Builders of small assembly and packing machines often have to shuttle a part or a gripper between two stations where a cylinder with an extending rod won't fit. They need a guided rodless air cylinder: a carriage that travels within the unit's own length, driven by shop air, and that carries its load without any other guide.

The stroke is horizontal. The host machine supplies a five-port valve with speed throttles, and guards the moving parts. Units work beside clean products, so no air may escape from them, yet cardboard and plastic dust settles on them. One end often stands against a wall, so both air lines connect at the other.

The maker is a pneumatics firm with a general machine shop and presses. It can call on the usual suppliers of castings, mouldings, profiles, sheet metal, sintered parts, rubber, surface treatment and catalogue components.

| Need | Target or limit |
|---|---|
| Volume | 3,000 a year |
| Travel | 100 mm, set by the stations; each end trims inward by at least 3 mm |
| Push on the load | at least 60 N at 5 bar, both ways |
| Supply | starts at 2 bar; full push up to 7 bar |
| Payload | 6 kg, centred on the carriage, up to 350 mm/s, stopped without a hard blow |
| Sag at mid-travel under payload | at most 0.05 mm |
| Outside leakage | none at 7 bar, still or moving |
| Surroundings | −10 to 60 °C, dry dust |
| Size | at most 275 long, 100 across, 40 high above the bed |
| Mass | at most 1.2 kg |
| Air connections | two M5 threads, at one end |
| Bed | two ISO 4762 M4 screws at each end, 32.5 mm apart across; row spacing free |
| Load | four M4 threads, 40 mm along by 65 mm across |
| Position switches | customer's 4 mm round magnetic type, anywhere along the travel |

# The design

**What the load asks of the drive**

The push sets the bore. A 12 mm piston gives 113 mm² × 0.5 MPa = 57 N before friction, which already misses 60 N. A 16 mm piston gives 201 mm² × 0.5 = 100 N, and 141 N at 7 bar. With no rod, both directions are equal.

Stopping is the harder case. Payload and carriage weigh about 6.4 kg, so at 350 mm/s they hold ½ × 6.4 × 0.35² = 0.39 J. The air keeps pushing meanwhile.

**Getting force out of a closed tube**

A slotted tube with a sealing band couples piston and carriage rigidly, but the band opens and closes as the carriage passes and leaks there. Cables need sliding seals where they leave the tube. Both lose against the leakage limit. I drag the carriage by magnetism through an unbroken tube, so every seal to the outside is static. The price is a coupling that can let go.

The tube is stainless 304, 16 inside and 17.6 outside. Its 0.8 mm wall carries 0.7 × 16 / (2 × 0.8) = 7 MPa at full pressure, against a yield strength near 205 MPa, so the wall can stay thin for the magnets' sake.

Each stack has four 4 mm neodymium rings with like poles facing, between five 1.9 mm soft steel yokes that turn the flux through the wall. The outer stack has opposite poles. I estimate breakaway at 185 N, and 168 N at 60 °C. Scaled by magnet count, three magnets would hold about 126 N hot, below the 141 N of air.

**Keeping the magnets off the wall**

The yokes have 0.3 mm a side to the tube, inside and out. The magnets pull every play to one side, so split acetal rings carry both stacks. Outside, the ring takes 0.05, the holder 0.025 and the yoke 0.05 mm, which leaves about 0.17 at nominal sizes for tolerances and wear.

The outer stack sits in a sleeve of 27.5 mm in a 28 mm carriage bore. It follows the tube while the carriage follows its rods, so the two guides don't fight. Shims and circlips pass the thrust on.

**Two rods, one of them a pipe**

Rods under the tube would need the 28 mm bore and a 17 mm bushing bore stacked, 45 mm before any wall, against 40 mm allowed. So the rods lie either side, 58 mm apart.

Each 10 mm rod takes about 32 N. As a simply supported beam it sags 32 × 159³ / (48 × 206,000 × 478) = 0.03 mm. A hollow 8 mm rod would sag 0.07.

The far chamber's air could run in a separate pipe, but that adds joints and something to knock. One rod is hollow instead. Its 4 mm bore costs under 3% of the bending stiffness, and its end is the second M5 port. A cross drilling in the far plate leads the air to the tube. Every passage admits a 2.5 mm bore, where air moves at about 201 × 350 / 4.9 = 14 m/s.

The solid rod, screwed at both ends, sets the plates 159 mm apart. The hollow one screws into the far plate and is gripped by a split clamp in the port plate wherever it lies. Two fixed lengths would strain the frame.

**Sealing without stretching the tube**

An insert plugs each tube end. Behind it, a 2 mm O-ring is squeezed to 1.55 mm and presses insert and tube together like a spring, taking up length errors. It seals at 16 mm, the same diameter as the tube, so pressure doesn't drive the insert either way.

**Stopping the carriage, not the piston**

If the piston's bumpers stopped the load, the whole blow would pass through the coupling, which gives like a spring and lets go near 185 N. The stops must therefore meet the carriage.

An M10 × 1 hydraulic absorber at each end works over 7.1 of its 8 mm. It takes 0.39 J plus 141 N × 7.1 mm, about 1.4 J, at some 200 N on average. Then a stop bolt with a urethane pad sets the position, 0.9 mm before the absorber bottoms. Hardened rollers in the carriage take the contact. Bolts and absorbers screw in by 4 mm and are locked by nuts.

**Making 3,000 a year**

Plates, carriage and sensor rail are sawn from extruded aluminium and anodised. Die castings would still need every bore machined, and pores could leak. The dies give the plates' relieved soles, the carriage's flutes and the switch slot; the bores are then cut in one set-up.

Inserts, holders, sleeve, shaft, piston ends and stop bolts are turned, with chamfers and grooves a standard tool can cut. Rods are bought hardened, ground and chromed, and only their ends are worked. The tube is drawn, honed inside and ground outside, with lead-ins for seals and wipers.

Yokes are stamped as plain washers and ground flat. Wear rings are injection moulded; wipers and pads are compression moulded in urethane. Bumpers and the felt grease ring are die cut.

Ball bushings, circlips, shims, rollers, absorbers, seals, caps and fasteners are catalogue items; magnets are bought to size.

**Putting it together**

1. Stack the magnets on the piston shaft and screw on the ends.
2. Fit rollers, bushings and sensor magnet to the carriage, then the outer stack, shims and circlips.
3. Slide the piston into the greased tube, pass the carriage over it until they couple, and plug the tube.
4. Fix both rods in the far plate, slide on carriage and tube, and add the port plate. Tighten screw and clamp on a flat table.
5. Add stops, absorbers and rail; test for leaks and breakaway.

**Check against the brief**

- Travel: met, 100 mm, with 4 mm of trim at each end where 3 are asked.
- Push: 100 N less an estimated 23 N of drag leaves 77 N; to be tested.
- Start at 2 bar: 40 N against the same drag; to be tested.
- Full push at 7 bar: 141 N against an estimated breakaway of 168 N hot; to be tested.
- Payload and speed: about 1.4 J a stop; the absorber's model is still to be chosen with a rating that covers this, then tested.
- Sag: 0.03 mm in the rods; the bushings' give comes on top, to be tested.
- Leakage: static seals only; to be tested.
- Temperature and dust: wipers guard the tube and the bushings are sealed; to be tested.
- Size: met, 248 × 89 × 35 mm against 275 × 100 × 40.
- Mass: met, about 1.0 kg against 1.2.
- Ports, bed holes and load threads: met, with two M5 at one end, 4.5 mm holes 32.5 mm apart, and four M4 at 40 × 65 mm.
- Switches: the 4.1 mm slot runs past the whole travel; switching is to be tested.
- Volume: not shown; machine hours and suppliers' capacity for 3,000 sets have to be worked out.

Some weak spots stay open. A hard push on the carriage uncouples it, and it must be pushed back over the piston at a stroke end. Without air only friction holds it. The buyer must say whether the host machine allows both; if not, the stacks need more magnets and the carriage a lock. Ring wear eats into the yokes' small clearance, so the rings' life must be worked out before release. The absorber sits 28 mm beside the axis and 9.5 mm above it, so its 200 N twists the carriage with 5.9 N m, which the bushings must take. Their centres are 26 mm apart, so that puts about 114 N on each, to be checked against the catalogue rating. Steel chips will cling to the magnets, and the sensor rail is no handle; the unit needs a warning label for both, not drawn yet.

design.py (build123d, millimetres) builds the pieces and their assembly, and ends with product, the parts list, where each made piece names the folder of its shop programs. Its other words: bodies: what moves as one, the first standing still; joins: how the copies of a body hold; joints: a tree, each at 0 in the pose drawn; stops: copies that meet at the end of a range; couples: gears, screws, belts and cables; followers: pushed along until they touch; order: each copy with the way it comes from, and how far; show: about six seconds of the product at work; stands: false if it is held, hung or bolted down; mounted: what a wall, door or bench holds; carries: the load of its use; yearly: how many are made in a year; spec: the ratings, loads, sizes and flows of such a product; tolerances: datums, sizes and fits that matter, by piece.

FILE: design.py
"""The tube's axis runs along x from the port plate's inner face. Plates and carriage have their
origin on that axis; round pieces are built along their own z."""
from build123d import *

# Layout; places are (y, z) from the tube's axis
bore, tube_d, stroke = 16, 17.6, 100
rod_d = 10  # hardened, chromed linear shafting, h6 as sold, in H7 seats
rod_y, rod_z = 4, 29
stop_y, stop_z = -9.5, 28
centre, guide_at, air_at = (0, 0), (rod_y, rod_z), (rod_y, -rod_z)
absorber_at, stop_at = (stop_y, stop_z), (stop_y, -stop_z)
carriage_x = 46.5
snug, slip, lead, edge, burr = 0.03, 0.05, 0.5, 0.3, 0.2

# Threads: diameter, pitch
M3, M4, M5, M7F, M10F = (3, 0.5), (4, 0.7), (5, 0.8), (7, 0.75), (10, 1)

# End plates
plate_t, plate_w, front_y, sole_y = 16, 84, -16, 18
relief_w, relief_deep = 10, 0.8
mount_x, mount_pitch, mount_d, mount_sink = 5, 32.5, 4.5, (7.5, 4.5)  # for ISO 4762 M4
seat_d, seat_deep = 18, 7
guide_seat, air_seat = 5, 4.5
screw_clear, screw_sink = 5.5, (9.5, 5.5)  # for ISO 4762 M5
port_deep = 7  # M5 x 0.8 air ports
clamp_z, clamp_clear, clamp_sink, slit_w = -38, 3.4, (6.2, 3.3), 1.2  # for ISO 4762 M3
clamp_tap, clamp_drill = 29.5, 31
rail_hole_x, rail_hole_y = 4, -3  # for ISO 7045 M3
rail_tap, rail_drill = 6, 7
stud_tap, well_d, well_deep = 12.3, 11, 13.8
cross_x, cross_y, ball_d = 12, 2.5, 3.5
cross_d, cross_deep, ball_seat = 3.3, 38, (3.45, 3.5)

# Carriage
carriage_l, carriage_w, table_y, belly_y, carriage_corner = 57, 82, -17, 16.5, 1.5  # plain underside
flute_z, flute_w, flute_deep = 16, 13.5, 0.8
load_pitch, load_tap, load_drill = (40, 65), 7.5, 9  # four M4
stack_bore = 28
bush_d, bush_l, bush_grip = 17, 26, 0.03  # ISO 10285 series 1 (KH1026), pressed into H7
stack_clip, stack_groove = 1.2, (29.4, 1.3, 5.5)  # DIN 472 28: groove diameter, width, distance from the end
bush_clip, bush_groove = 1, (17.8, 1.1, 1.3)  # DIN 472 17 groove; the ring's low lugs clear the rod
clip_turn = -120
striker_d, striker_l, striker_hole = 5, 5, 5.1  # DIN 5402 roller
sensor_l, sensor_t, sensor_slot, sensor_y = 4, 2, (2.5, 2.2), -7  # the slot lays the poles along the stroke

# Magnet stacks
magnets, magnet_t, yoke_t = 4, 4, 1.9
stack_pitch = magnet_t + yoke_t
stack_l = magnets * stack_pitch + yoke_t
inner_yoke, inner_magnet = (15.4, 6.1), (15, 6.1)  # outside, bore
outer_yoke, outer_magnet = (24.9, 18.2), (24.8, 18.6)
yoke_rim_limits, yoke_bore_limits = (0, 0.07), (-0.06, 0)  # in the sleeve, on the shaft

# The sleeve centres the outer stack on its wear rings, and floats in the carriage to follow the tube
sleeve_d, sleeve_bore, sleeve_l = 27.5, 25, 40
holder_d, holder_l, holder_bore = sleeve_bore - slip, 7.5, 18.4
shim_d, shim_bore, shim_t = 27.8, 20, 1.5  # DIN 988 20 x 28, picked from 1 to 2 thick for 0.1 of end play at most
band_w, band_gap, band_play = 3, 1, 0.1  # split rings spring onto their seats, so their wall sets the play
band_seat, band_room = 20, 3.5
band_rim_limits, band_bore_limits = (-0.09, 0.04), (-0.04, 0.09)
wiper_d, wiper_z, wiper_w, heel_bore, heel_grip = 23, 5, 2.4, 18.8, 0.05
lip_z, lip_t, lip_root, lip_grip = 3.6, 0.8, 19.6, 0.1

# Piston
shaft_d, shaft_l, shaft_stud, shaft_relief = 6, 41.5, 6.5, (3, 1.2)
pilot_l = 2  # the shaft centres each piston end
piston_d, piston_l = 15.4, 11.5
nose_d, nose_l = 10, 2.5
band_root, band_z = 13.5, 6
boss_d, boss_l = 8, 1
piston_tap, piston_drill = 9.2, 10.4
spanner_d, spanner_pitch, spanner_deep = 1.5, 10.4, 2
bumper_d, bumper_t, felt_d, felt_t, seal_w, seal_grip = 14, 2, 16.7, 3, 2, 0.2

# Tube and inserts
collar_l, spigot_l, insert_bore, collar_gap = 3.2, 5.5, 4, 0.15
tube_mouth, tube_tip, tube_lead = 16.7, 17.2, 1  # lead-ins for the seals inside and the wipers outside
cord, gland_w, gland_deep, gland_z = 1.5, 2, 1.2, collar_l + spigot_l / 2
# An O-ring behind each insert clamps the tube endwise; it seals at the bore's diameter, so the air doesn't push the insert
face_cord, face_deep = 2, 1.4

# Rod ends
guide_tap, guide_drill = 12, 14
air_bore, stud_l, stud_relief = 4, 6.5, (6, 1.2)
air_cord, air_gland = 1, (8.5, 1.4, 1.2)  # O-ring groove in the seated end: root, width, distance from the shoulder
flats_af, flats_w = 9, 5

# Stops
stop_l, stop_key, stop_chamfer, stop_setting = 25, 5, 0.8, 4  # M10 x 1, for a 5 mm hexagon key
socket_deep, socket_pilot, socket_drill = 4, 5, 5.5
pad_d, pad_t, pad_hole = 7, 1, 1.5
stem_d, stem_l, stem_drill, stem_grip = 4, 3, 3.5, 0.2
absorber_l, absorber_proud, absorber_stroke, plunger_d = 44.5, 0.1, 8, 3
tail_d, tail_l, tail_flats = 7, 4, 12
nut_t, nut_af = 4, 12  # the corners stay below the load face

# Sensor rail and port caps
rail_y, rail_w, rail_h, rail_bar, rail_flange, rail_lap = -12, 12, 5, 6, 1.2, 8.5
slot_d, slot_z, slot_mouth = 4.1, 2.9, 3.2  # C-slot for 4 mm round switches
notch_w, notch_l = 3.4, 5
cap_d, cap_t, cap_mouth, cap_neck = 8, 2.2, 4, (7, 1)
cap_stem, cap_hollow, cap_floor = 4, 3, 1

# Sizes that follow
axis_z = plate_w / 2
span = carriage_l + stroke + 2 * pad_t
tube_l = span + 2 * (seat_deep - collar_l - collar_gap)
guide_l = span + 2 * guide_seat
air_l = plate_t + span + air_seat
air_gland_z = air_l - air_gland[2] - air_gland[1]
rail_l = span + 2 * rail_lap
slot_y = rail_y + rail_bar / 2
UP = (Align.CENTER, Align.CENTER, Align.MIN)
DOWN = (Align.CENTER, Align.CENTER, Align.MAX)


def core(thread):
    """The tap drill of a thread."""
    return round(thread[0] - thread[1], 2)


def facing(normal, *points):
    """Places for holes in a face that looks along normal."""
    return Locations(*[Plane(point, z_dir=normal) for point in points])


def seat(d, depth, mouth=edge):
    CounterSinkHole(d / 2, d / 2 + mouth, depth, 90)


def tapped(thread, depth, drilled):
    Hole(thread[0] / 2, depth)
    Hole(core(thread) / 2, drilled)


def sunk(d, sink, depth):
    CounterBoreHole(d / 2, sink[0] / 2, sink[1], depth)


def step(d, z, length, mode=Mode.ADD):
    """A turned diameter from z upward."""
    with Locations((0, 0, z)):
        Cylinder(d / 2, length, align=UP, mode=mode)


def groove(root, z, width):
    """An outside groove from z upward."""
    add(Pos(0, 0, z) * make_ring(3 * root, root, width), mode=Mode.SUBTRACT)


def flats(z, length):
    """Two spanner flats from z upward."""
    with BuildPart(mode=Mode.PRIVATE) as jaws, Locations((0, 0, z)), PolarLocations(flats_af / 2, 2):
        Box(flats_af, flats_af, length, align=(Align.MIN, Align.CENTER, Align.MIN))
    add(jaws.part, mode=Mode.SUBTRACT)


def rims(part, d, *heights):
    """The circular edges of diameter d at these heights."""
    return [e for e in part.edges().filter_by(GeomType.CIRCLE)
            if abs(2 * e.radius - d) < 0.001 and any(abs(e.arc_center.Z - z) < 0.001 for z in heights)]


def make_ring(outside, inside, thick):
    with BuildPart() as p:
        Cylinder(outside / 2, thick, align=UP)
        Hole(inside / 2)
    return p.part


def plate_section(side):
    """The extruded bar of both plates, with its relieved sole."""
    with BuildSketch() as s:
        with Locations((side * plate_t / 2, sole_y)):
            Rectangle(plate_t, sole_y - front_y, align=(Align.CENTER, Align.MAX))
            chamfer(s.vertices(), lead)
            Trapezoid(relief_w, relief_deep, 45, rotation=180, align=(Align.CENTER, Align.MIN), mode=Mode.SUBTRACT)
    return s.sketch


def plate_blank(side):
    """What both plates share; side is the way from the inner face to the outer one."""
    with BuildPart() as p:
        extrude(plate_section(side), plate_w / 2, both=True)
        inner = (-side, 0, 0)
        with facing(inner, (0, *centre)):
            seat(seat_d, seat_deep)
        with facing(inner, (0, *guide_at)):
            seat(rod_d, guide_seat)
        with facing(inner, (0, *absorber_at), (0, *stop_at)):
            Hole(M10F[0] / 2)
        with facing((side, 0, 0), (side * plate_t, *guide_at)):
            sunk(screw_clear, screw_sink, plate_t)
        for way in (1, -1):
            with facing((0, -1, 0), (side * mount_x, front_y, way * mount_pitch / 2)):
                seat(*mount_sink, burr)
                Hole(mount_d / 2)
            with facing((0, 0, way), (side * rail_hole_x, rail_hole_y, way * plate_w / 2)):  # both edges are tapped
                tapped(M3, rail_tap, rail_drill)
    return p.part


def make_port_plate():
    with BuildPart() as p:
        add(plate_blank(-1))
        with facing((-1, 0, 0), (-plate_t, *centre)):
            Hole(M5[0] / 2)  # M5 x 0.8 port of the near chamber
        with facing((1, 0, 0), (0, *air_at)):
            seat(rod_d, plate_t)
        with Locations((-plate_t / 2, rod_y, -plate_w / 2)):  # split clamp on the air rod
            Box(plate_t, slit_w, plate_w / 2 - rod_z, align=UP, mode=Mode.SUBTRACT)
        with facing((0, -1, 0), (-plate_t / 2, front_y, clamp_z)):
            sunk(clamp_clear, clamp_sink, rod_y - front_y)
            tapped(M3, clamp_tap, clamp_drill)
    return p.part


def make_far_plate():
    with BuildPart() as p:
        add(plate_blank(1))
        with facing((-1, 0, 0), (0, *centre)):
            Hole(well_d / 2, well_deep)
        with facing((-1, 0, 0), (0, *air_at)):
            seat(rod_d, air_seat, lead)
            tapped(M7F, stud_tap, well_deep)
        with facing((0, 0, -1), (cross_x, cross_y, -plate_w / 2)):  # from the air rod to the far chamber
            Hole(cross_d / 2, cross_deep)
            Hole(ball_seat[0] / 2, ball_seat[1])
    return p.part


def carriage_section():
    """The extruded outline: two flutes leave three lands on the load face."""
    with BuildSketch() as s:
        with Locations(((table_y + belly_y) / 2, 0)):
            Rectangle(belly_y - table_y, carriage_w)
        chamfer(s.vertices(), carriage_corner)
        with Locations((table_y, flute_z), (table_y, -flute_z)):
            Trapezoid(flute_w, flute_deep, 45, rotation=-90, align=(Align.CENTER, Align.MIN), mode=Mode.SUBTRACT)
    return s.sketch


def make_carriage():
    with BuildPart() as p:
        extrude(Plane.YZ * carriage_section(), carriage_l / 2, both=True)
        for side in (1, -1):
            end = side * carriage_l / 2
            for at, d, (groove_d, width, inset) in ((centre, stack_bore, stack_groove),
                                                    (guide_at, bush_d, bush_groove), (air_at, bush_d, bush_groove)):
                with facing((side, 0, 0), (end, *at)):
                    seat(d, carriage_l / 2)
                    step(groove_d, -inset - width, width, Mode.SUBTRACT)
            with facing((side, 0, 0), (end, *absorber_at), (end, *stop_at)):
                Hole(striker_hole / 2, striker_l)
        with Locations(Plane.XZ.offset(-table_y)), GridLocations(*load_pitch, 2, 2):
            tapped(M4, load_tap, load_drill)
            seat(M4[0], lead, burr)
        with BuildSketch(Plane.XY.offset(carriage_w / 2)), Locations((0, sensor_y)):
            SlotCenterToCenter(sensor_l, sensor_slot[0])
        extrude(amount=-sensor_slot[1], mode=Mode.SUBTRACT)
    return p.part


def make_tube():
    end = [(bore / 2, tube_lead), (tube_mouth / 2, 0), (tube_tip / 2, 0), (tube_d / 2, tube_lead)]
    with BuildPart() as p:
        with BuildSketch(Plane.XZ):
            Polygon(*end, *[(r, tube_l - z) for r, z in reversed(end)], align=None)
        revolve(axis=Axis.Z)
    return p.part


def make_insert():
    with BuildPart() as p:
        step(seat_d - slip, 0, collar_l)
        step(bore - slip, collar_l, spigot_l)
        chamfer(rims(p, seat_d - slip, 0), edge)
        chamfer(rims(p, bore - slip, collar_l + spigot_l), lead)
        groove(bore - 2 * gland_deep, gland_z - gland_w / 2, gland_w)
        step(bore, 0, face_deep, Mode.SUBTRACT)
        Hole(insert_bore / 2)
    return p.part


def make_guide_rod():
    with BuildPart() as p:
        step(rod_d, 0, guide_l)
        chamfer(p.edges().filter_by(GeomType.CIRCLE), edge)
        for way, z in ((-1, 0), (1, guide_l)):
            with facing((0, 0, way), (0, 0, z)):
                tapped(M5, guide_tap, guide_drill)
    return p.part


def make_air_rod():
    with BuildPart() as p:
        step(rod_d, 0, air_l)
        step(M7F[0], air_l, stud_l)
        chamfer(rims(p, rod_d, 0) + rims(p, M7F[0], air_l + stud_l), lead)
        chamfer(rims(p, rod_d, air_l), edge)
        groove(stud_relief[0], air_l, stud_relief[1])
        groove(air_gland[0], air_gland_z, air_gland[1])
        Hole(air_bore / 2)
        tapped(M5, port_deep, port_deep + 2)  # M5 x 0.8 port of the far chamber
        flats((plate_t - flats_w) / 2, flats_w)
    return p.part


def rail_section():
    with BuildSketch() as s:
        with Locations((rail_y, 0)):
            Rectangle(rail_w, rail_flange, align=Align.MIN)
            Rectangle(rail_bar, rail_h, align=Align.MIN)
        fillet(s.vertices(), 0.4)
        with Locations((slot_y, slot_z)):
            Circle(slot_d / 2, mode=Mode.SUBTRACT)
            Rectangle(slot_mouth, rail_h, align=(Align.CENTER, Align.MIN), mode=Mode.SUBTRACT)
        fillet([v for v in s.vertices() if v.Y > slot_z and abs(v.X - slot_y) < slot_d / 2 - edge], burr)  # the lips
    return s.sketch


def make_rail():
    with BuildPart() as p:
        extrude(Plane.YZ * rail_section(), rail_l / 2, both=True)
        with BuildSketch(), Locations((rail_l / 2, rail_hole_y), (-rail_l / 2, rail_hole_y)):
            SlotCenterToCenter(2 * notch_l, notch_w)  # open screw slots
        extrude(amount=rail_flange, mode=Mode.SUBTRACT)
    return p.part


def make_piston_shaft():
    with BuildPart() as p:
        step(M4[0], 0, shaft_l)
        chamfer(p.edges().filter_by(GeomType.CIRCLE), lead)
        step(shaft_d - snug, shaft_stud, shaft_l - 2 * shaft_stud)
        chamfer(rims(p, shaft_d - snug, shaft_stud, shaft_l - shaft_stud), edge)
        step(shaft_d, shaft_stud + pilot_l, shaft_l - 2 * (shaft_stud + pilot_l))
        for z in (shaft_stud - shaft_relief[1], shaft_l - shaft_stud):
            groove(shaft_relief[0], z, shaft_relief[1])
    return p.part


def make_piston_end():
    """The nose clamps the stack and carries the seal or the felt; the blind thread can't leak."""
    with BuildPart() as p:
        step(nose_d, 0, nose_l)
        step(piston_d, nose_l, piston_l - nose_l)
        step(boss_d, piston_l, boss_l)
        chamfer(rims(p, nose_d, 0) + rims(p, piston_d, piston_l), edge)
        groove(band_root, band_z, band_room)
        Hole(shaft_d / 2, pilot_l)
        tapped(M4, piston_tap, piston_drill)
        with Locations((0, 0, piston_l)), PolarLocations(spanner_pitch / 2, 2):
            Hole(spanner_d / 2, spanner_deep)
    return p.part


def make_wear_ring(outside, inside):
    with BuildPart() as p:
        add(make_ring(outside, inside, band_w))
        Box(outside, band_gap, band_w, align=(Align.MIN, Align.CENTER, Align.MIN), mode=Mode.SUBTRACT)
    return p.part


def make_inner_wear_ring():
    return make_wear_ring(bore - band_play, band_root)


def make_outer_wear_ring():
    return make_wear_ring(band_seat, tube_d + band_play)


def make_inner_yoke():
    return make_ring(*inner_yoke, yoke_t)


def make_outer_yoke():
    return make_ring(*outer_yoke, yoke_t)


def make_bumper():
    return make_ring(bumper_d, boss_d, bumper_t)


def make_grease_ring():
    return make_ring(felt_d, nose_d, felt_t)


def make_sleeve():
    with BuildPart() as p:
        add(make_ring(sleeve_d, sleeve_bore, sleeve_l))
        chamfer(p.edges().filter_by(GeomType.CIRCLE), edge)
    return p.part


def make_holder():
    with BuildPart() as p:
        add(make_ring(holder_d, holder_bore, holder_l))
        chamfer(rims(p, holder_d, 0, holder_l), edge)
        step(band_seat, 0, band_room, Mode.SUBTRACT)
        step(wiper_d, wiper_z, holder_l, Mode.SUBTRACT)
    return p.part


def make_wiper():
    """The heel lies in the holder, clear of the tube; only the corner of the lip, which leans outward, touches it."""
    heel, rim, tip = heel_bore / 2, wiper_d / 2 + heel_grip, tube_d / 2 - lip_grip
    with BuildPart() as p:
        with BuildSketch(Plane.XZ):
            Polygon((heel, 0), (rim, 0), (rim, wiper_w), (lip_root / 2, wiper_w),
                    (tip + lip_t, lip_z + edge), (tip, lip_z), align=None)
        revolve(axis=Axis.Z)
    return p.part


def socket(key, depth):
    """A hexagon socket from z = 0 down."""
    with BuildPart() as p:
        with BuildSketch():
            RegularPolygon(key / 2, 6, major_radius=False)
        extrude(amount=-depth)
    return p.part


def make_stop_bolt():
    with BuildPart() as p:
        step(M10F[0], 0, stop_l)
        chamfer(p.edges().filter_by(GeomType.CIRCLE), stop_chamfer)
        Hole(stem_d / 2, stem_drill)
        with Locations((0, 0, stop_l)):
            add(socket(stop_key, socket_deep), mode=Mode.SUBTRACT)
            Hole(socket_pilot / 2, socket_drill)  # pilot and chip room for the broach
    return p.part


def make_stop_pad():
    with BuildPart() as p:
        step(pad_d, -pad_t, pad_t)
        step(stem_d + stem_grip, 0, stem_l)
        chamfer(rims(p, pad_d, -pad_t) + rims(p, stem_d + stem_grip, stem_l), edge)
        Hole(pad_hole / 2)
    return p.part


# Bought parts
def make_port_cap():
    with BuildPart() as p:
        step(cap_d, 0, cap_t)
        groove(cap_neck[0], 0, cap_neck[1])
        step(M5[0], -cap_stem, cap_stem)
        fillet(rims(p, cap_d, cap_t), lead)
        Cone(cap_hollow / 2, cap_mouth / 2, cap_t, align=UP, mode=Mode.SUBTRACT)
        Hole(cap_hollow / 2, cap_stem - cap_floor)
    return p.part


def make_cap_screw(d, length, head, key):
    with BuildPart() as p:
        step(d, -length, length)
        step(head, 0, d)
        chamfer(rims(p, head, d) + rims(p, d, -length), d / 10)
        add(Pos(0, 0, d) * socket(key, 0.55 * d), mode=Mode.SUBTRACT)
    return p.part


def make_rail_screw(length=6, head=5.6, high=2.4):
    with BuildPart() as p:
        step(M3[0], -length, length)
        step(head, 0, high)
        fillet(rims(p, head, high), high / 2)
        with Locations((0, 0, high)):
            for turn in (0, 90):
                Box(3, 0.7, 1.4, rotation=(0, 0, turn), align=DOWN, mode=Mode.SUBTRACT)
    return p.part


def make_nut():
    with BuildPart() as p:
        step(1.16 * nut_af, 0, nut_t)
        chamfer(p.edges().filter_by(GeomType.CIRCLE), 0.06 * nut_af)
        add(Pos(0, 0, nut_t) * socket(nut_af, nut_t), mode=Mode.INTERSECT)
        Hole(M10F[0] / 2)
    return p.part


def make_circlip(groove_d, thick, beam, lug):
    """A ring for bores, as it sits in its groove."""
    with BuildPart() as p:
        with BuildSketch():
            Circle(groove_d / 2)
            with Locations((beam / 4, 0)):
                Circle(groove_d / 2 - 0.75 * beam, mode=Mode.SUBTRACT)
            Polygon((0, 0), (groove_d, -groove_d / 2), (groove_d, groove_d / 2), align=None, mode=Mode.SUBTRACT)
            with PolarLocations(groove_d / 2 - 0.75 - lug / 2, 2, -25, 100):
                Circle(lug / 2)
                Circle(lug / 4, mode=Mode.SUBTRACT)
        extrude(amount=thick)
    return p.part


def make_o_ring(inside, thick):
    with BuildPart() as p:
        Torus((inside + thick) / 2, thick / 2)
    return p.part


def make_piston_seal():
    with BuildPart() as p:
        with BuildSketch(Plane.XZ), Locations(((bore + nose_d) / 4, 0)):
            SlotOverall((bore - nose_d) / 2 + 2 * seal_grip, seal_w)
        revolve(axis=Axis.Z)
    return p.part


def make_absorber():
    with BuildPart() as p:
        step(M10F[0], 0, absorber_l - tail_l)
        step(tail_d, absorber_l - tail_l, tail_l)
        chamfer(rims(p, M10F[0], absorber_l - tail_l), 1.2)
        chamfer(rims(p, M10F[0], 0) + rims(p, tail_d, absorber_l), lead)
        flats(absorber_l - tail_l - tail_flats, tail_flats)
        Hole(tail_d / 2, lead)  # rod bearing
        Hole((plunger_d + slip) / 2, 2 * absorber_stroke)
        with Locations((0, 0, absorber_l)):
            Hole(1.25, 1)  # fill plug
    return p.part


def make_pin(d, length):
    with BuildPart() as p:
        step(d, 0, length)
        chamfer(p.edges().filter_by(GeomType.CIRCLE), 0.2)
    return p.part


def make_bushing():
    return make_ring(bush_d + bush_grip, rod_d + snug, bush_l)


def make_sensor_magnet():
    with BuildPart() as p:
        Box(sensor_l, sensor_t, sensor_t, align=UP)
    return p.part


def make_ball():
    with BuildPart() as p:
        Sphere(ball_d / 2)
    return p.part


def point(x, at=centre):
    return [x, at[0], axis_z + at[1]]


def along(x, at=centre, way=1):
    """A round piece's place, with its z along way * x."""
    return Location(Plane(point(x, at), x_dir=(0, 0, 1), z_dir=(way, 0, 0)))


def on_plates(out, at=centre):
    """Two places, so far outside the plates' inner faces, pointing outward."""
    return [along(-out, at, -1), along(span + out, at)]


def on_carriage(out, *places):
    """Pairs of places, so far from the carriage's middle, pointing outward."""
    return [along(carriage_x + way * out, at, way) for at in places or [centre] for way in (-1, 1)]


if __name__ == "__main__":
    yokes = [along(carriage_x - stack_l / 2 + k * stack_pitch) for k in range(magnets + 1)]
    # A ring's north pole is its +z face. Like poles face across every yoke: SN NS SN NS inside, NS SN NS SN outside
    inner_rings, outer_rings = ([place * Pos(0, 0, stack_pitch) * Rot(180, 0, 0) if k % 2 == turned else place * Pos(0, 0, yoke_t)
                                 for k, place in enumerate(yokes[:-1])] for turned in (1, 0))
    ends, inserts = on_carriage(stack_l / 2), [along(collar_gap - seat_deep), along(span + seat_deep - collar_gap, way=-1)]
    strikers = [place * Rot(180, 0, 0) for place in on_carriage(carriage_l / 2, absorber_at, stop_at)]
    stack_clips = on_carriage(carriage_l / 2 - stack_groove[2] - stack_clip)
    bush_clips = on_carriage(carriage_l / 2 - bush_groove[2] - bush_groove[1], guide_at, air_at)
    assembly = Compound(children=[
        Location(point(0)) * make_port_plate(),  # Port plate-1
        Location(point(span)) * make_far_plate(),  # Far plate-1
        along((span - tube_l) / 2) * make_tube(),  # Tube-1
        *[place * make_insert() for place in inserts],  # Tube insert
        *[place * Pos(0, 0, (face_deep - collar_gap) / 2) * make_o_ring(bore - 2 * face_cord, face_cord) for place in inserts],  # Plate O-ring
        *[place * Pos(0, 0, gland_z) * make_o_ring(13.5, cord) for place in inserts],  # Tube O-ring
        along(-guide_seat, guide_at) * make_guide_rod(),  # Guide rod-1
        along(-plate_t, air_at) * make_air_rod(),  # Air rod-1
        along(air_gland_z + air_gland[1] / 2 - plate_t, air_at) * make_o_ring(air_gland[0], air_cord),  # Rod O-ring-1
        *[place * make_cap_screw(5, 16, 8.5, 4) for place in on_plates(plate_t - screw_sink[1], guide_at)],  # Rod screw
        Location(point(-plate_t / 2, (front_y + clamp_sink[1], clamp_z)), (90, 0, 0)) * make_cap_screw(3, 25, 5.5, 2.5),  # Clamp screw-1
        Location((span + cross_x, cross_y, ball_d / 2 + edge)) * make_ball(),  # Ball plug-1
        *[along(-plate_t, at, -1) * make_port_cap() for at in (centre, air_at)],  # Port cap
        Location((span / 2, 0, plate_w)) * make_rail(),  # Sensor rail-1
        *[Location((x, rail_hole_y, plate_w + rail_flange)) * make_rail_screw() for x in (-rail_hole_x, span + rail_hole_x)],  # Rail screw
        *[place * make_absorber() for place in on_plates(-absorber_proud, absorber_at)],  # Absorber
        *[place * make_pin(plunger_d, 2 * absorber_stroke) for place in on_plates(-absorber_proud - absorber_stroke, absorber_at)],  # Absorber rod
        *[place * make_nut() for place in on_plates(plate_t, absorber_at)],  # Absorber nut
        *[place * make_stop_bolt() for place in on_plates(0, stop_at)],  # Stop bolt
        *[place * make_stop_pad() for place in on_plates(0, stop_at)],  # Stop pad
        *[place * make_nut() for place in on_plates(plate_t, stop_at)],  # Stop nut
        Location(point(carriage_x)) * make_carriage(),  # Carriage-1
        *[place * make_bushing() for place in on_carriage(0, guide_at, air_at)],  # Ball bushing
        *[place * Rot(0, 0, clip_turn) * make_circlip(bush_groove[0], bush_clip, 2.1, 2) for place in bush_clips],  # Bushing circlip
        *[place * make_pin(striker_d, striker_l) for place in strikers],  # Striker
        Location(point(carriage_x, (sensor_y, carriage_w / 2 - sensor_slot[1]))) * make_sensor_magnet(),  # Sensor magnet-1
        along(carriage_x - sleeve_l / 2) * make_sleeve(),  # Stack sleeve-1
        *[place * make_outer_yoke() for place in yokes],  # Outer yoke
        *[place * make_ring(*outer_magnet, magnet_t) for place in outer_rings],  # Outer magnet
        *[place * make_holder() for place in ends],  # Holder
        *[place * make_outer_wear_ring() for place in ends],  # Outer wear ring
        *[place * Pos(0, 0, wiper_z) * make_wiper() for place in ends],  # Wiper
        *[place * Pos(0, 0, holder_l) * make_ring(shim_d, shim_bore, shim_t) for place in ends],  # Stack shim
        *[place * Rot(0, 0, clip_turn) * make_circlip(stack_groove[0], stack_clip, 2.9, 4.2) for place in stack_clips],  # Stack circlip
        along(carriage_x - shaft_l / 2) * make_piston_shaft(),  # Piston shaft-1
        *[place * make_inner_yoke() for place in yokes],  # Inner yoke
        *[place * make_ring(*inner_magnet, magnet_t) for place in inner_rings],  # Inner magnet
        *[place * make_piston_end() for place in ends],  # Piston end
        *[place * Pos(0, 0, band_z) * make_inner_wear_ring() for place in ends],  # Inner wear ring
        *[place * Pos(0, 0, piston_l) * make_bumper() for place in ends],  # Bumper
        ends[0] * Pos(0, 0, (nose_l - felt_t) / 2) * make_grease_ring(),  # Grease ring-1
        ends[1] * Pos(0, 0, nose_l / 2) * make_piston_seal(),  # Piston seal-1
    ])


def copies(name, count=2):
    return [f"{name}-{k + 1}" for k in range(count)]


def stack(which):
    """Yokes and magnets in turn."""
    return [f"{which} {'magnet' if k % 2 else 'yoke'}-{k // 2 + 1}" for k in range(2 * magnets + 1)]


def thread(size, start, end, male=True):
    return {"male": male, "d": size[0], "pitch": size[1], "from": start, "to": end}


def axial(size, start, end, male=True):
    return thread(size, [0, 0, start], [0, 0, end], male)


def made(folder, material, finish, **more):
    return {"folder": folder, "material": material, "finish": finish, **more}


def bought(name, material, finish, **more):
    return {"bought": name, "material": material, "finish": finish, **more}


def within(band, *faces):
    return {"features": [{"at": at, "place": band} for at in faces]}


def limits(width, *diameters):
    """A ring's diameters, each with how far it may be under and over."""
    return {"features": [{"at": [0, d / 2, width / 2], "size": list(size)} for d, size in diameters]}


def put(way, travel, *names):
    return {"put": list(names), "from": way, "travel": travel}


def both_ends(travel, *names):
    return [put(way, travel, f"{name}-{k}") for name in names for k, way in ((1, LEFT), (2, RIGHT))]


def slide(body, on, at, ends):
    return {"name": body, "type": "slide", "on": on, "moves": body, "at": at, "axis": RIGHT, "range": ends}


def adjuster(body, at, length, held, inward, outward):
    """A stop bolt or an absorber screws in to shorten the stroke, once its locknut is backed off."""
    nut, turn = f"{body} nut", 360 * stop_setting / M10F[1]
    screw = {"type": "screw", "at": point(0, at), "pitch": M10F[1]}
    return [{**screw, "name": body, "on": "frame", "moves": body, "axis": inward, "range": [0, turn], "after": {nut: turn}, "holds_by": held},
            {**screw, "name": nut, "on": body, "moves": nut, "axis": outward, "comes_out": True,
             "range": [0, 360 * (length - plate_t + lead) / M10F[1]]}]


LEFT, RIGHT = [-1, 0, 0], [1, 0, 0]
SIDES = (1, "near", RIGHT, LEFT), (2, "far", LEFT, RIGHT)  # copy, name, inward, outward
ALU, SILVER, SHAFTING = "aluminium 6061-T6", "anodised aluminium", "hardened shaft steel"
ABSORBER = "hydraulic shock absorber M10x1, 8 mm stroke, spring return"
back = pad_t + carriage_l / 2 - carriage_x
forth = back + stroke

product = {
    "name": "Guided magnetic rodless cylinder",
    "yearly": 3000,
    "pieces": {
        "Port plate": made("port_plate", ALU, SILVER, threads=[
            thread(M10F, [0, *stop_at], [-plate_t, *stop_at], False), thread(M10F, [0, *absorber_at], [-plate_t, *absorber_at], False),
            thread(M5, [-plate_t, *centre], [-seat_deep, *centre], False)]),
        "Far plate": made("far_plate", ALU, SILVER, threads=[
            thread(M10F, [0, *stop_at], [plate_t, *stop_at], False), thread(M10F, [0, *absorber_at], [plate_t, *absorber_at], False),
            thread(M7F, [air_seat, *air_at], [stud_tap, *air_at], False)]),
        "Carriage": made("carriage", ALU, SILVER),
        "Sensor rail": made("sensor_rail", "aluminium 6063-T6", SILVER),
        "Tube": made("tube", "stainless steel 304", "polished stainless steel"),
        "Tube insert": made("tube_insert", ALU, "aluminium"),
        "Guide rod": made("guide_rod", SHAFTING, "chrome"),
        "Air rod": made("air_rod", SHAFTING, "chrome", threads=[
            axial(M7F, air_l + stud_relief[1], air_l + stud_l), axial(M5, 0, port_deep, False)]),
        "Piston shaft": made("piston_shaft", "stainless steel 303", "stainless steel", threads=[
            axial(M4, 0, shaft_stud - shaft_relief[1]), axial(M4, shaft_l - shaft_stud + shaft_relief[1], shaft_l)]),
        "Piston end": made("piston_end", ALU, "aluminium", threads=[axial(M4, pilot_l, piston_tap, False)]),
        "Inner yoke": made("inner_yoke", "steel DC01", "zinc steel"),
        "Outer yoke": made("outer_yoke", "steel DC01", "zinc steel"),
        "Stack sleeve": made("stack_sleeve", ALU, "aluminium"),
        "Holder": made("holder", ALU, "aluminium"),
        "Inner wear ring": made("inner_wear_ring", "acetal (POM)", "white plastic", flexible=True),
        "Outer wear ring": made("outer_wear_ring", "acetal (POM)", "white plastic"),
        "Wiper": made("wiper", "rubber PU", "black rubber"),
        "Bumper": made("bumper", "rubber PU", "#d8d4c4 rubber"),
        "Grease ring": made("grease_ring", "felt", "felt"),
        "Stop bolt": made("stop_bolt", "steel C45", "nickel", threads=[axial(M10F, 0, stop_l)]),
        "Stop pad": made("stop_pad", "rubber PU", "#d8d6d0 rubber"),
        "Port cap": bought("threaded dust plug M5, LDPE", "LDPE", "#4f8fe6 plastic", threads=[axial(M5, -cap_stem, 0)]),
        "Striker": bought("bearing roller DIN 5402 5 x 5, hardened", "bearing steel 100Cr6", "steel"),
        "Inner magnet": bought("NdFeB ring magnet 15 x 6.1 x 4, axial, N38", "magnet NdFeB", "nickel"),
        "Outer magnet": bought("NdFeB ring magnet 24.8 x 18.6 x 4, axial, N38", "magnet NdFeB", "nickel"),
        "Ball bushing": bought("linear ball bushing KH1026-PP, 10 x 17 x 26, sealed and greased", "steel", "blackened steel", grams=15),
        "Bushing circlip": bought("low-lug bore circlip JV 17 x 1", "spring steel", "steel", flexible=True),
        "Stack shim": bought("shim ring DIN 988 20 x 28 x 1.5", "steel", "steel"),
        "Stack circlip": bought("circlip DIN 472 28 x 1.2", "spring steel", "steel", flexible=True),
        "Piston seal": bought("two-way pneumatic piston seal 16 x 10 x 2, NBR", "rubber NBR", "black rubber"),
        "Absorber": bought(ABSORBER, "steel", "blackened steel", threads=[axial(M10F, 0, absorber_l - tail_l)]),
        "Absorber rod": bought(ABSORBER, "steel", "chrome"),
        "Absorber nut": bought("thin locknut M10x1, 12 across flats", "steel", "blackened steel", threads=[axial(M10F, 0, nut_t, False)]),
        "Stop nut": bought("thin locknut M10x1, 12 across flats", "steel", "nickel", threads=[axial(M10F, 0, nut_t, False)]),
        "Plate O-ring": {"bought": "ORING 12x2", "material": "rubber NBR"},
        "Tube O-ring": {"bought": "ORING 13.5x1.5", "material": "rubber NBR"},
        "Rod O-ring": {"bought": "ORING 8.5x1", "material": "rubber NBR"},
        "Rod screw": {"bought": "ISO4762 M5x16", "finish": "nickel"},
        "Clamp screw": {"bought": "ISO4762 M3x25", "finish": "nickel"},
        "Rail screw": {"bought": "ISO7045 M3x6", "finish": "nickel"},
        "Ball plug": {"bought": "BALL 3.5"},
        "Sensor magnet": bought("NdFeB block magnet 4 x 2 x 2, magnetised lengthwise, N38", "magnet NdFeB", "nickel"),
    },
    "bodies": {
        "frame": ["Port plate-1", "Far plate-1"],
        "carriage": ["Carriage-1", "Sensor magnet-1", *stack("Outer"), *copies("Striker", 4), *copies("Bushing circlip", 4),
                     *copies("Ball bushing", 4), "Stack sleeve-1", *copies("Holder"), *copies("Stack shim"),
                     *copies("Outer wear ring"), *copies("Wiper"), *copies("Stack circlip")],
        "piston": ["Piston shaft-1", "Piston seal-1", "Grease ring-1", *stack("Inner"), *copies("Piston end"),
                   *copies("Inner wear ring"), *copies("Bumper")],
        "near stop": ["Stop bolt-1", "Stop pad-1"],
        "far stop": ["Stop bolt-2", "Stop pad-2"],
        **{f"{end} {name.lower()}": [f"{name}-{k}"]
           for k, end, *_ in SIDES for name in ("Stop nut", "Absorber", "Absorber nut", "Absorber rod")},
    },
    # N m: rod screws 4, air rod 3, clamp screw 1.5, piston ends 0.5, locknuts 3
    # Both piston ends, the air rod's stud and all five screws have thread lock; plain threads
    "joins": [
        ["Port plate-1", "Air rod-1", "clamp"], ["Ball plug-1", "Far plate-1", "press"], ["Sensor magnet-1", "Carriage-1", "glue"],
        *[[name, "Carriage-1", "press"] for name in copies("Ball bushing", 4)],
        *[[name, "Carriage-1", "glue"] for name in copies("Striker", 4)],  # retaining compound; the hole's floor takes the blow
        *[[f"Stop pad-{k}", f"Stop bolt-{k}", "glue"] for k in (1, 2)],
        *[[f"Bumper-{k}", f"Piston end-{k}", "glue"] for k in (1, 2)],
    ],
    "joints": [
        slide("piston", "frame", point(carriage_x), [back, forth]),  # it can run 1.4 further, onto its bumpers
        slide("carriage", "frame", point(carriage_x, guide_at), [back, forth]),
        *[joint for k, end, *ways in SIDES for joint in
          adjuster(f"{end} stop", stop_at, stop_l, [f"Stop nut-{k}", f"Stop bolt-{k}"], *ways)
          + adjuster(f"{end} absorber", absorber_at, absorber_l, [f"Absorber nut-{k}", f"Absorber-{k}"], *ways)],
        slide("near absorber rod", "near absorber", point(0, absorber_at), [-absorber_stroke, 0]),
        slide("far absorber rod", "far absorber", point(span, absorber_at), [0, absorber_stroke]),
    ],
    # No teeth: the stacks have opposite poles and pull each other along through the tube's wall.
    "couples": [{"follows": "carriage", "drive": "piston", "ratio": 1, "between": ["Outer magnet-1", "Inner magnet-1"]}],
    "followers": [{"joint": "near absorber rod", "between": ["Absorber rod-1", "Striker-1"], "toward": 1},
                  {"joint": "far absorber rod", "between": ["Absorber rod-2", "Striker-2"], "toward": -1}],
    "stops": [{"joint": "carriage", "at": back, "between": ["Striker-3", "Stop pad-1"]},
              {"joint": "carriage", "at": forth, "between": ["Striker-4", "Stop pad-2"]}],
    "order": [
        {"group": "piston", "steps": [
            {"put": ["Piston shaft-1"]}, *[put(RIGHT, 40, name) for name in stack("Inner")],
            put(LEFT, 20, "Grease ring-1"), put(RIGHT, 20, "Piston seal-1"), *both_ends(20, "Piston end", "Inner wear ring", "Bumper")]},
        *[{"group": f"holder {k}", "steps": [{"put": [f"Holder-{k}"]}, put(inward, 15, f"Outer wear ring-{k}"), put(outward, 15, f"Wiper-{k}")]}
          for k, _, inward, outward in SIDES],
        {"group": "cartridge", "steps": [
            {"put": ["Stack sleeve-1"]}, put(LEFT, 15, "@holder 1"), *[put(RIGHT, 45, name) for name in [*stack("Outer"), "@holder 2"]]]},
        *[{"group": f"insert {k}", "steps": [{"put": [f"Tube insert-{k}"]}, put(outward, 15, f"Plate O-ring-{k}"), put(inward, 15, f"Tube O-ring-{k}")]}
          for k, _, inward, outward in SIDES],
        *[{"group": f"stop-{k}", "steps": [{"put": [f"Stop bolt-{k}"]}, put(inward, 10, f"Stop pad-{k}")]} for k, _, inward, _ in SIDES],
        {"group": "air rod", "steps": [{"put": ["Air rod-1"]}, put(RIGHT, 15, "Rod O-ring-1")]},
        {"group": "tube", "steps": [{"put": ["Tube-1"]}, put(LEFT, 80, "@piston")]},
        {"group": "slide", "steps": [
            {"put": ["Carriage-1"]}, put([0, 0, 1], 10, "Sensor magnet-1"),
            put(LEFT, 10, "Striker-1", "Striker-3"), put(RIGHT, 10, "Striker-2", "Striker-4"),
            put(LEFT, 35, "Ball bushing-1", "Ball bushing-3"), put(RIGHT, 35, "Ball bushing-2", "Ball bushing-4"),
            put(LEFT, 10, "Bushing circlip-1", "Bushing circlip-3", "Stack circlip-1"),
            *[put(RIGHT, 60, name) for name in ("Stack shim-1", "@cartridge", "Stack shim-2")],
            put(RIGHT, 10, "Bushing circlip-2", "Bushing circlip-4", "Stack circlip-2"),
            put(RIGHT, 90, "@tube"), put(LEFT, 15, "@insert 1"), put(RIGHT, 15, "@insert 2")]},
        {"put": ["Far plate-1"]}, put([0, 0, -1], 10, "Ball plug-1"), put(LEFT, 20, "@air rod"),
        put(LEFT, 20, "Guide rod-1"), put(RIGHT, 30, "Rod screw-2"), put(LEFT, 200, "@slide"),
        put(LEFT, 30, "Port plate-1"), put(LEFT, 30, "Rod screw-1"), put([0, -1, 0], 35, "Clamp screw-1"),
        *both_ends(30, "@stop", "Stop nut"),
        put(LEFT, 40, "Absorber-1", "Absorber rod-1"), put(RIGHT, 40, "Absorber-2", "Absorber rod-2"), *both_ends(40, "Absorber nut"),
        put([0, 0, 1], 10, "Sensor rail-1"), put([0, 0, 1], 15, *copies("Rail screw")), put(LEFT, 40, *copies("Port cap")),
    ],
    "show": [{"move": {"piston": forth}, "seconds": 1.5}, {"move": {"piston": back}, "seconds": 1.5},
             {"move": {"piston": forth}, "seconds": 1.5}, {"move": {"piston": 0}, "seconds": 1.5}],
    "carries": [{"on": ["Carriage-1"], "newtons": 70}],
    # These lengths set the squeeze of the two O-rings that clamp the tube
    "tolerances": {
        "Guide rod": within(0.08, [0, rod_d / 3, guide_l]),
        "Tube": within(0.08, [0, (tube_mouth + tube_tip) / 4, tube_l]),
        "Tube insert": within(0.03, [0, (seat_d + bore) / 4, collar_l], [0, bore / 3, face_deep]),
        **{name: within(0.03, [side * seat_deep, bore / 2, 0], [side * guide_seat, rod_y + rod_d / 3, rod_z])
           for name, side in (("Port plate", -1), ("Far plate", 1))},
        # The magnets pull every play to one side; these diameters keep the yokes off the tube
        "Outer wear ring": limits(band_w, (band_seat, band_rim_limits), (tube_d + band_play, band_bore_limits)),
        "Inner wear ring": limits(band_w, (bore - band_play, band_rim_limits), (band_root, band_bore_limits)),
        "Outer yoke": limits(yoke_t, (outer_yoke[0], yoke_rim_limits)),
        "Inner yoke": limits(yoke_t, (inner_yoke[1], yoke_bore_limits)),
    },
    "stands": False,
    "mounted": ["Port plate-1", "Far plate-1"],
    "spec": {
        "size": [248, 35, 89], "grams": 1000, "celsius": [-10, 60],
        "mates": [["Port plate-1", "M5"], ["Air rod-1", "M5"], ["Carriage-1", "M4"],
                  ["Port plate-1", "holes 32.5"], ["Far plate-1", "holes 32.5"], ["Guide rod-1", "rod LM10"], ["Air rod-1", "rod LM10"]],
        "work": [{"drive": "piston", "by": "fluid", "out": "carriage", "travel": stroke, "newtons": 100, "rated": 141}],  # ideal thrust at 5 and 7 bar
        "loads": [{"in": "Tube-1", "bar": 7}, {"joint": "carriage", "newtons": 141}],
        "flows": [{"of": "air", "bar": 7, "in": point(cap_stem + 2 - plate_t), "out": point(carriage_x - carriage_l / 2), "bore": 2.5},
                  {"of": "air", "bar": 7, "in": point(cap_stem + 2 - plate_t, air_at), "out": point(carriage_x + carriage_l), "bore": 2.5}],
    },
}
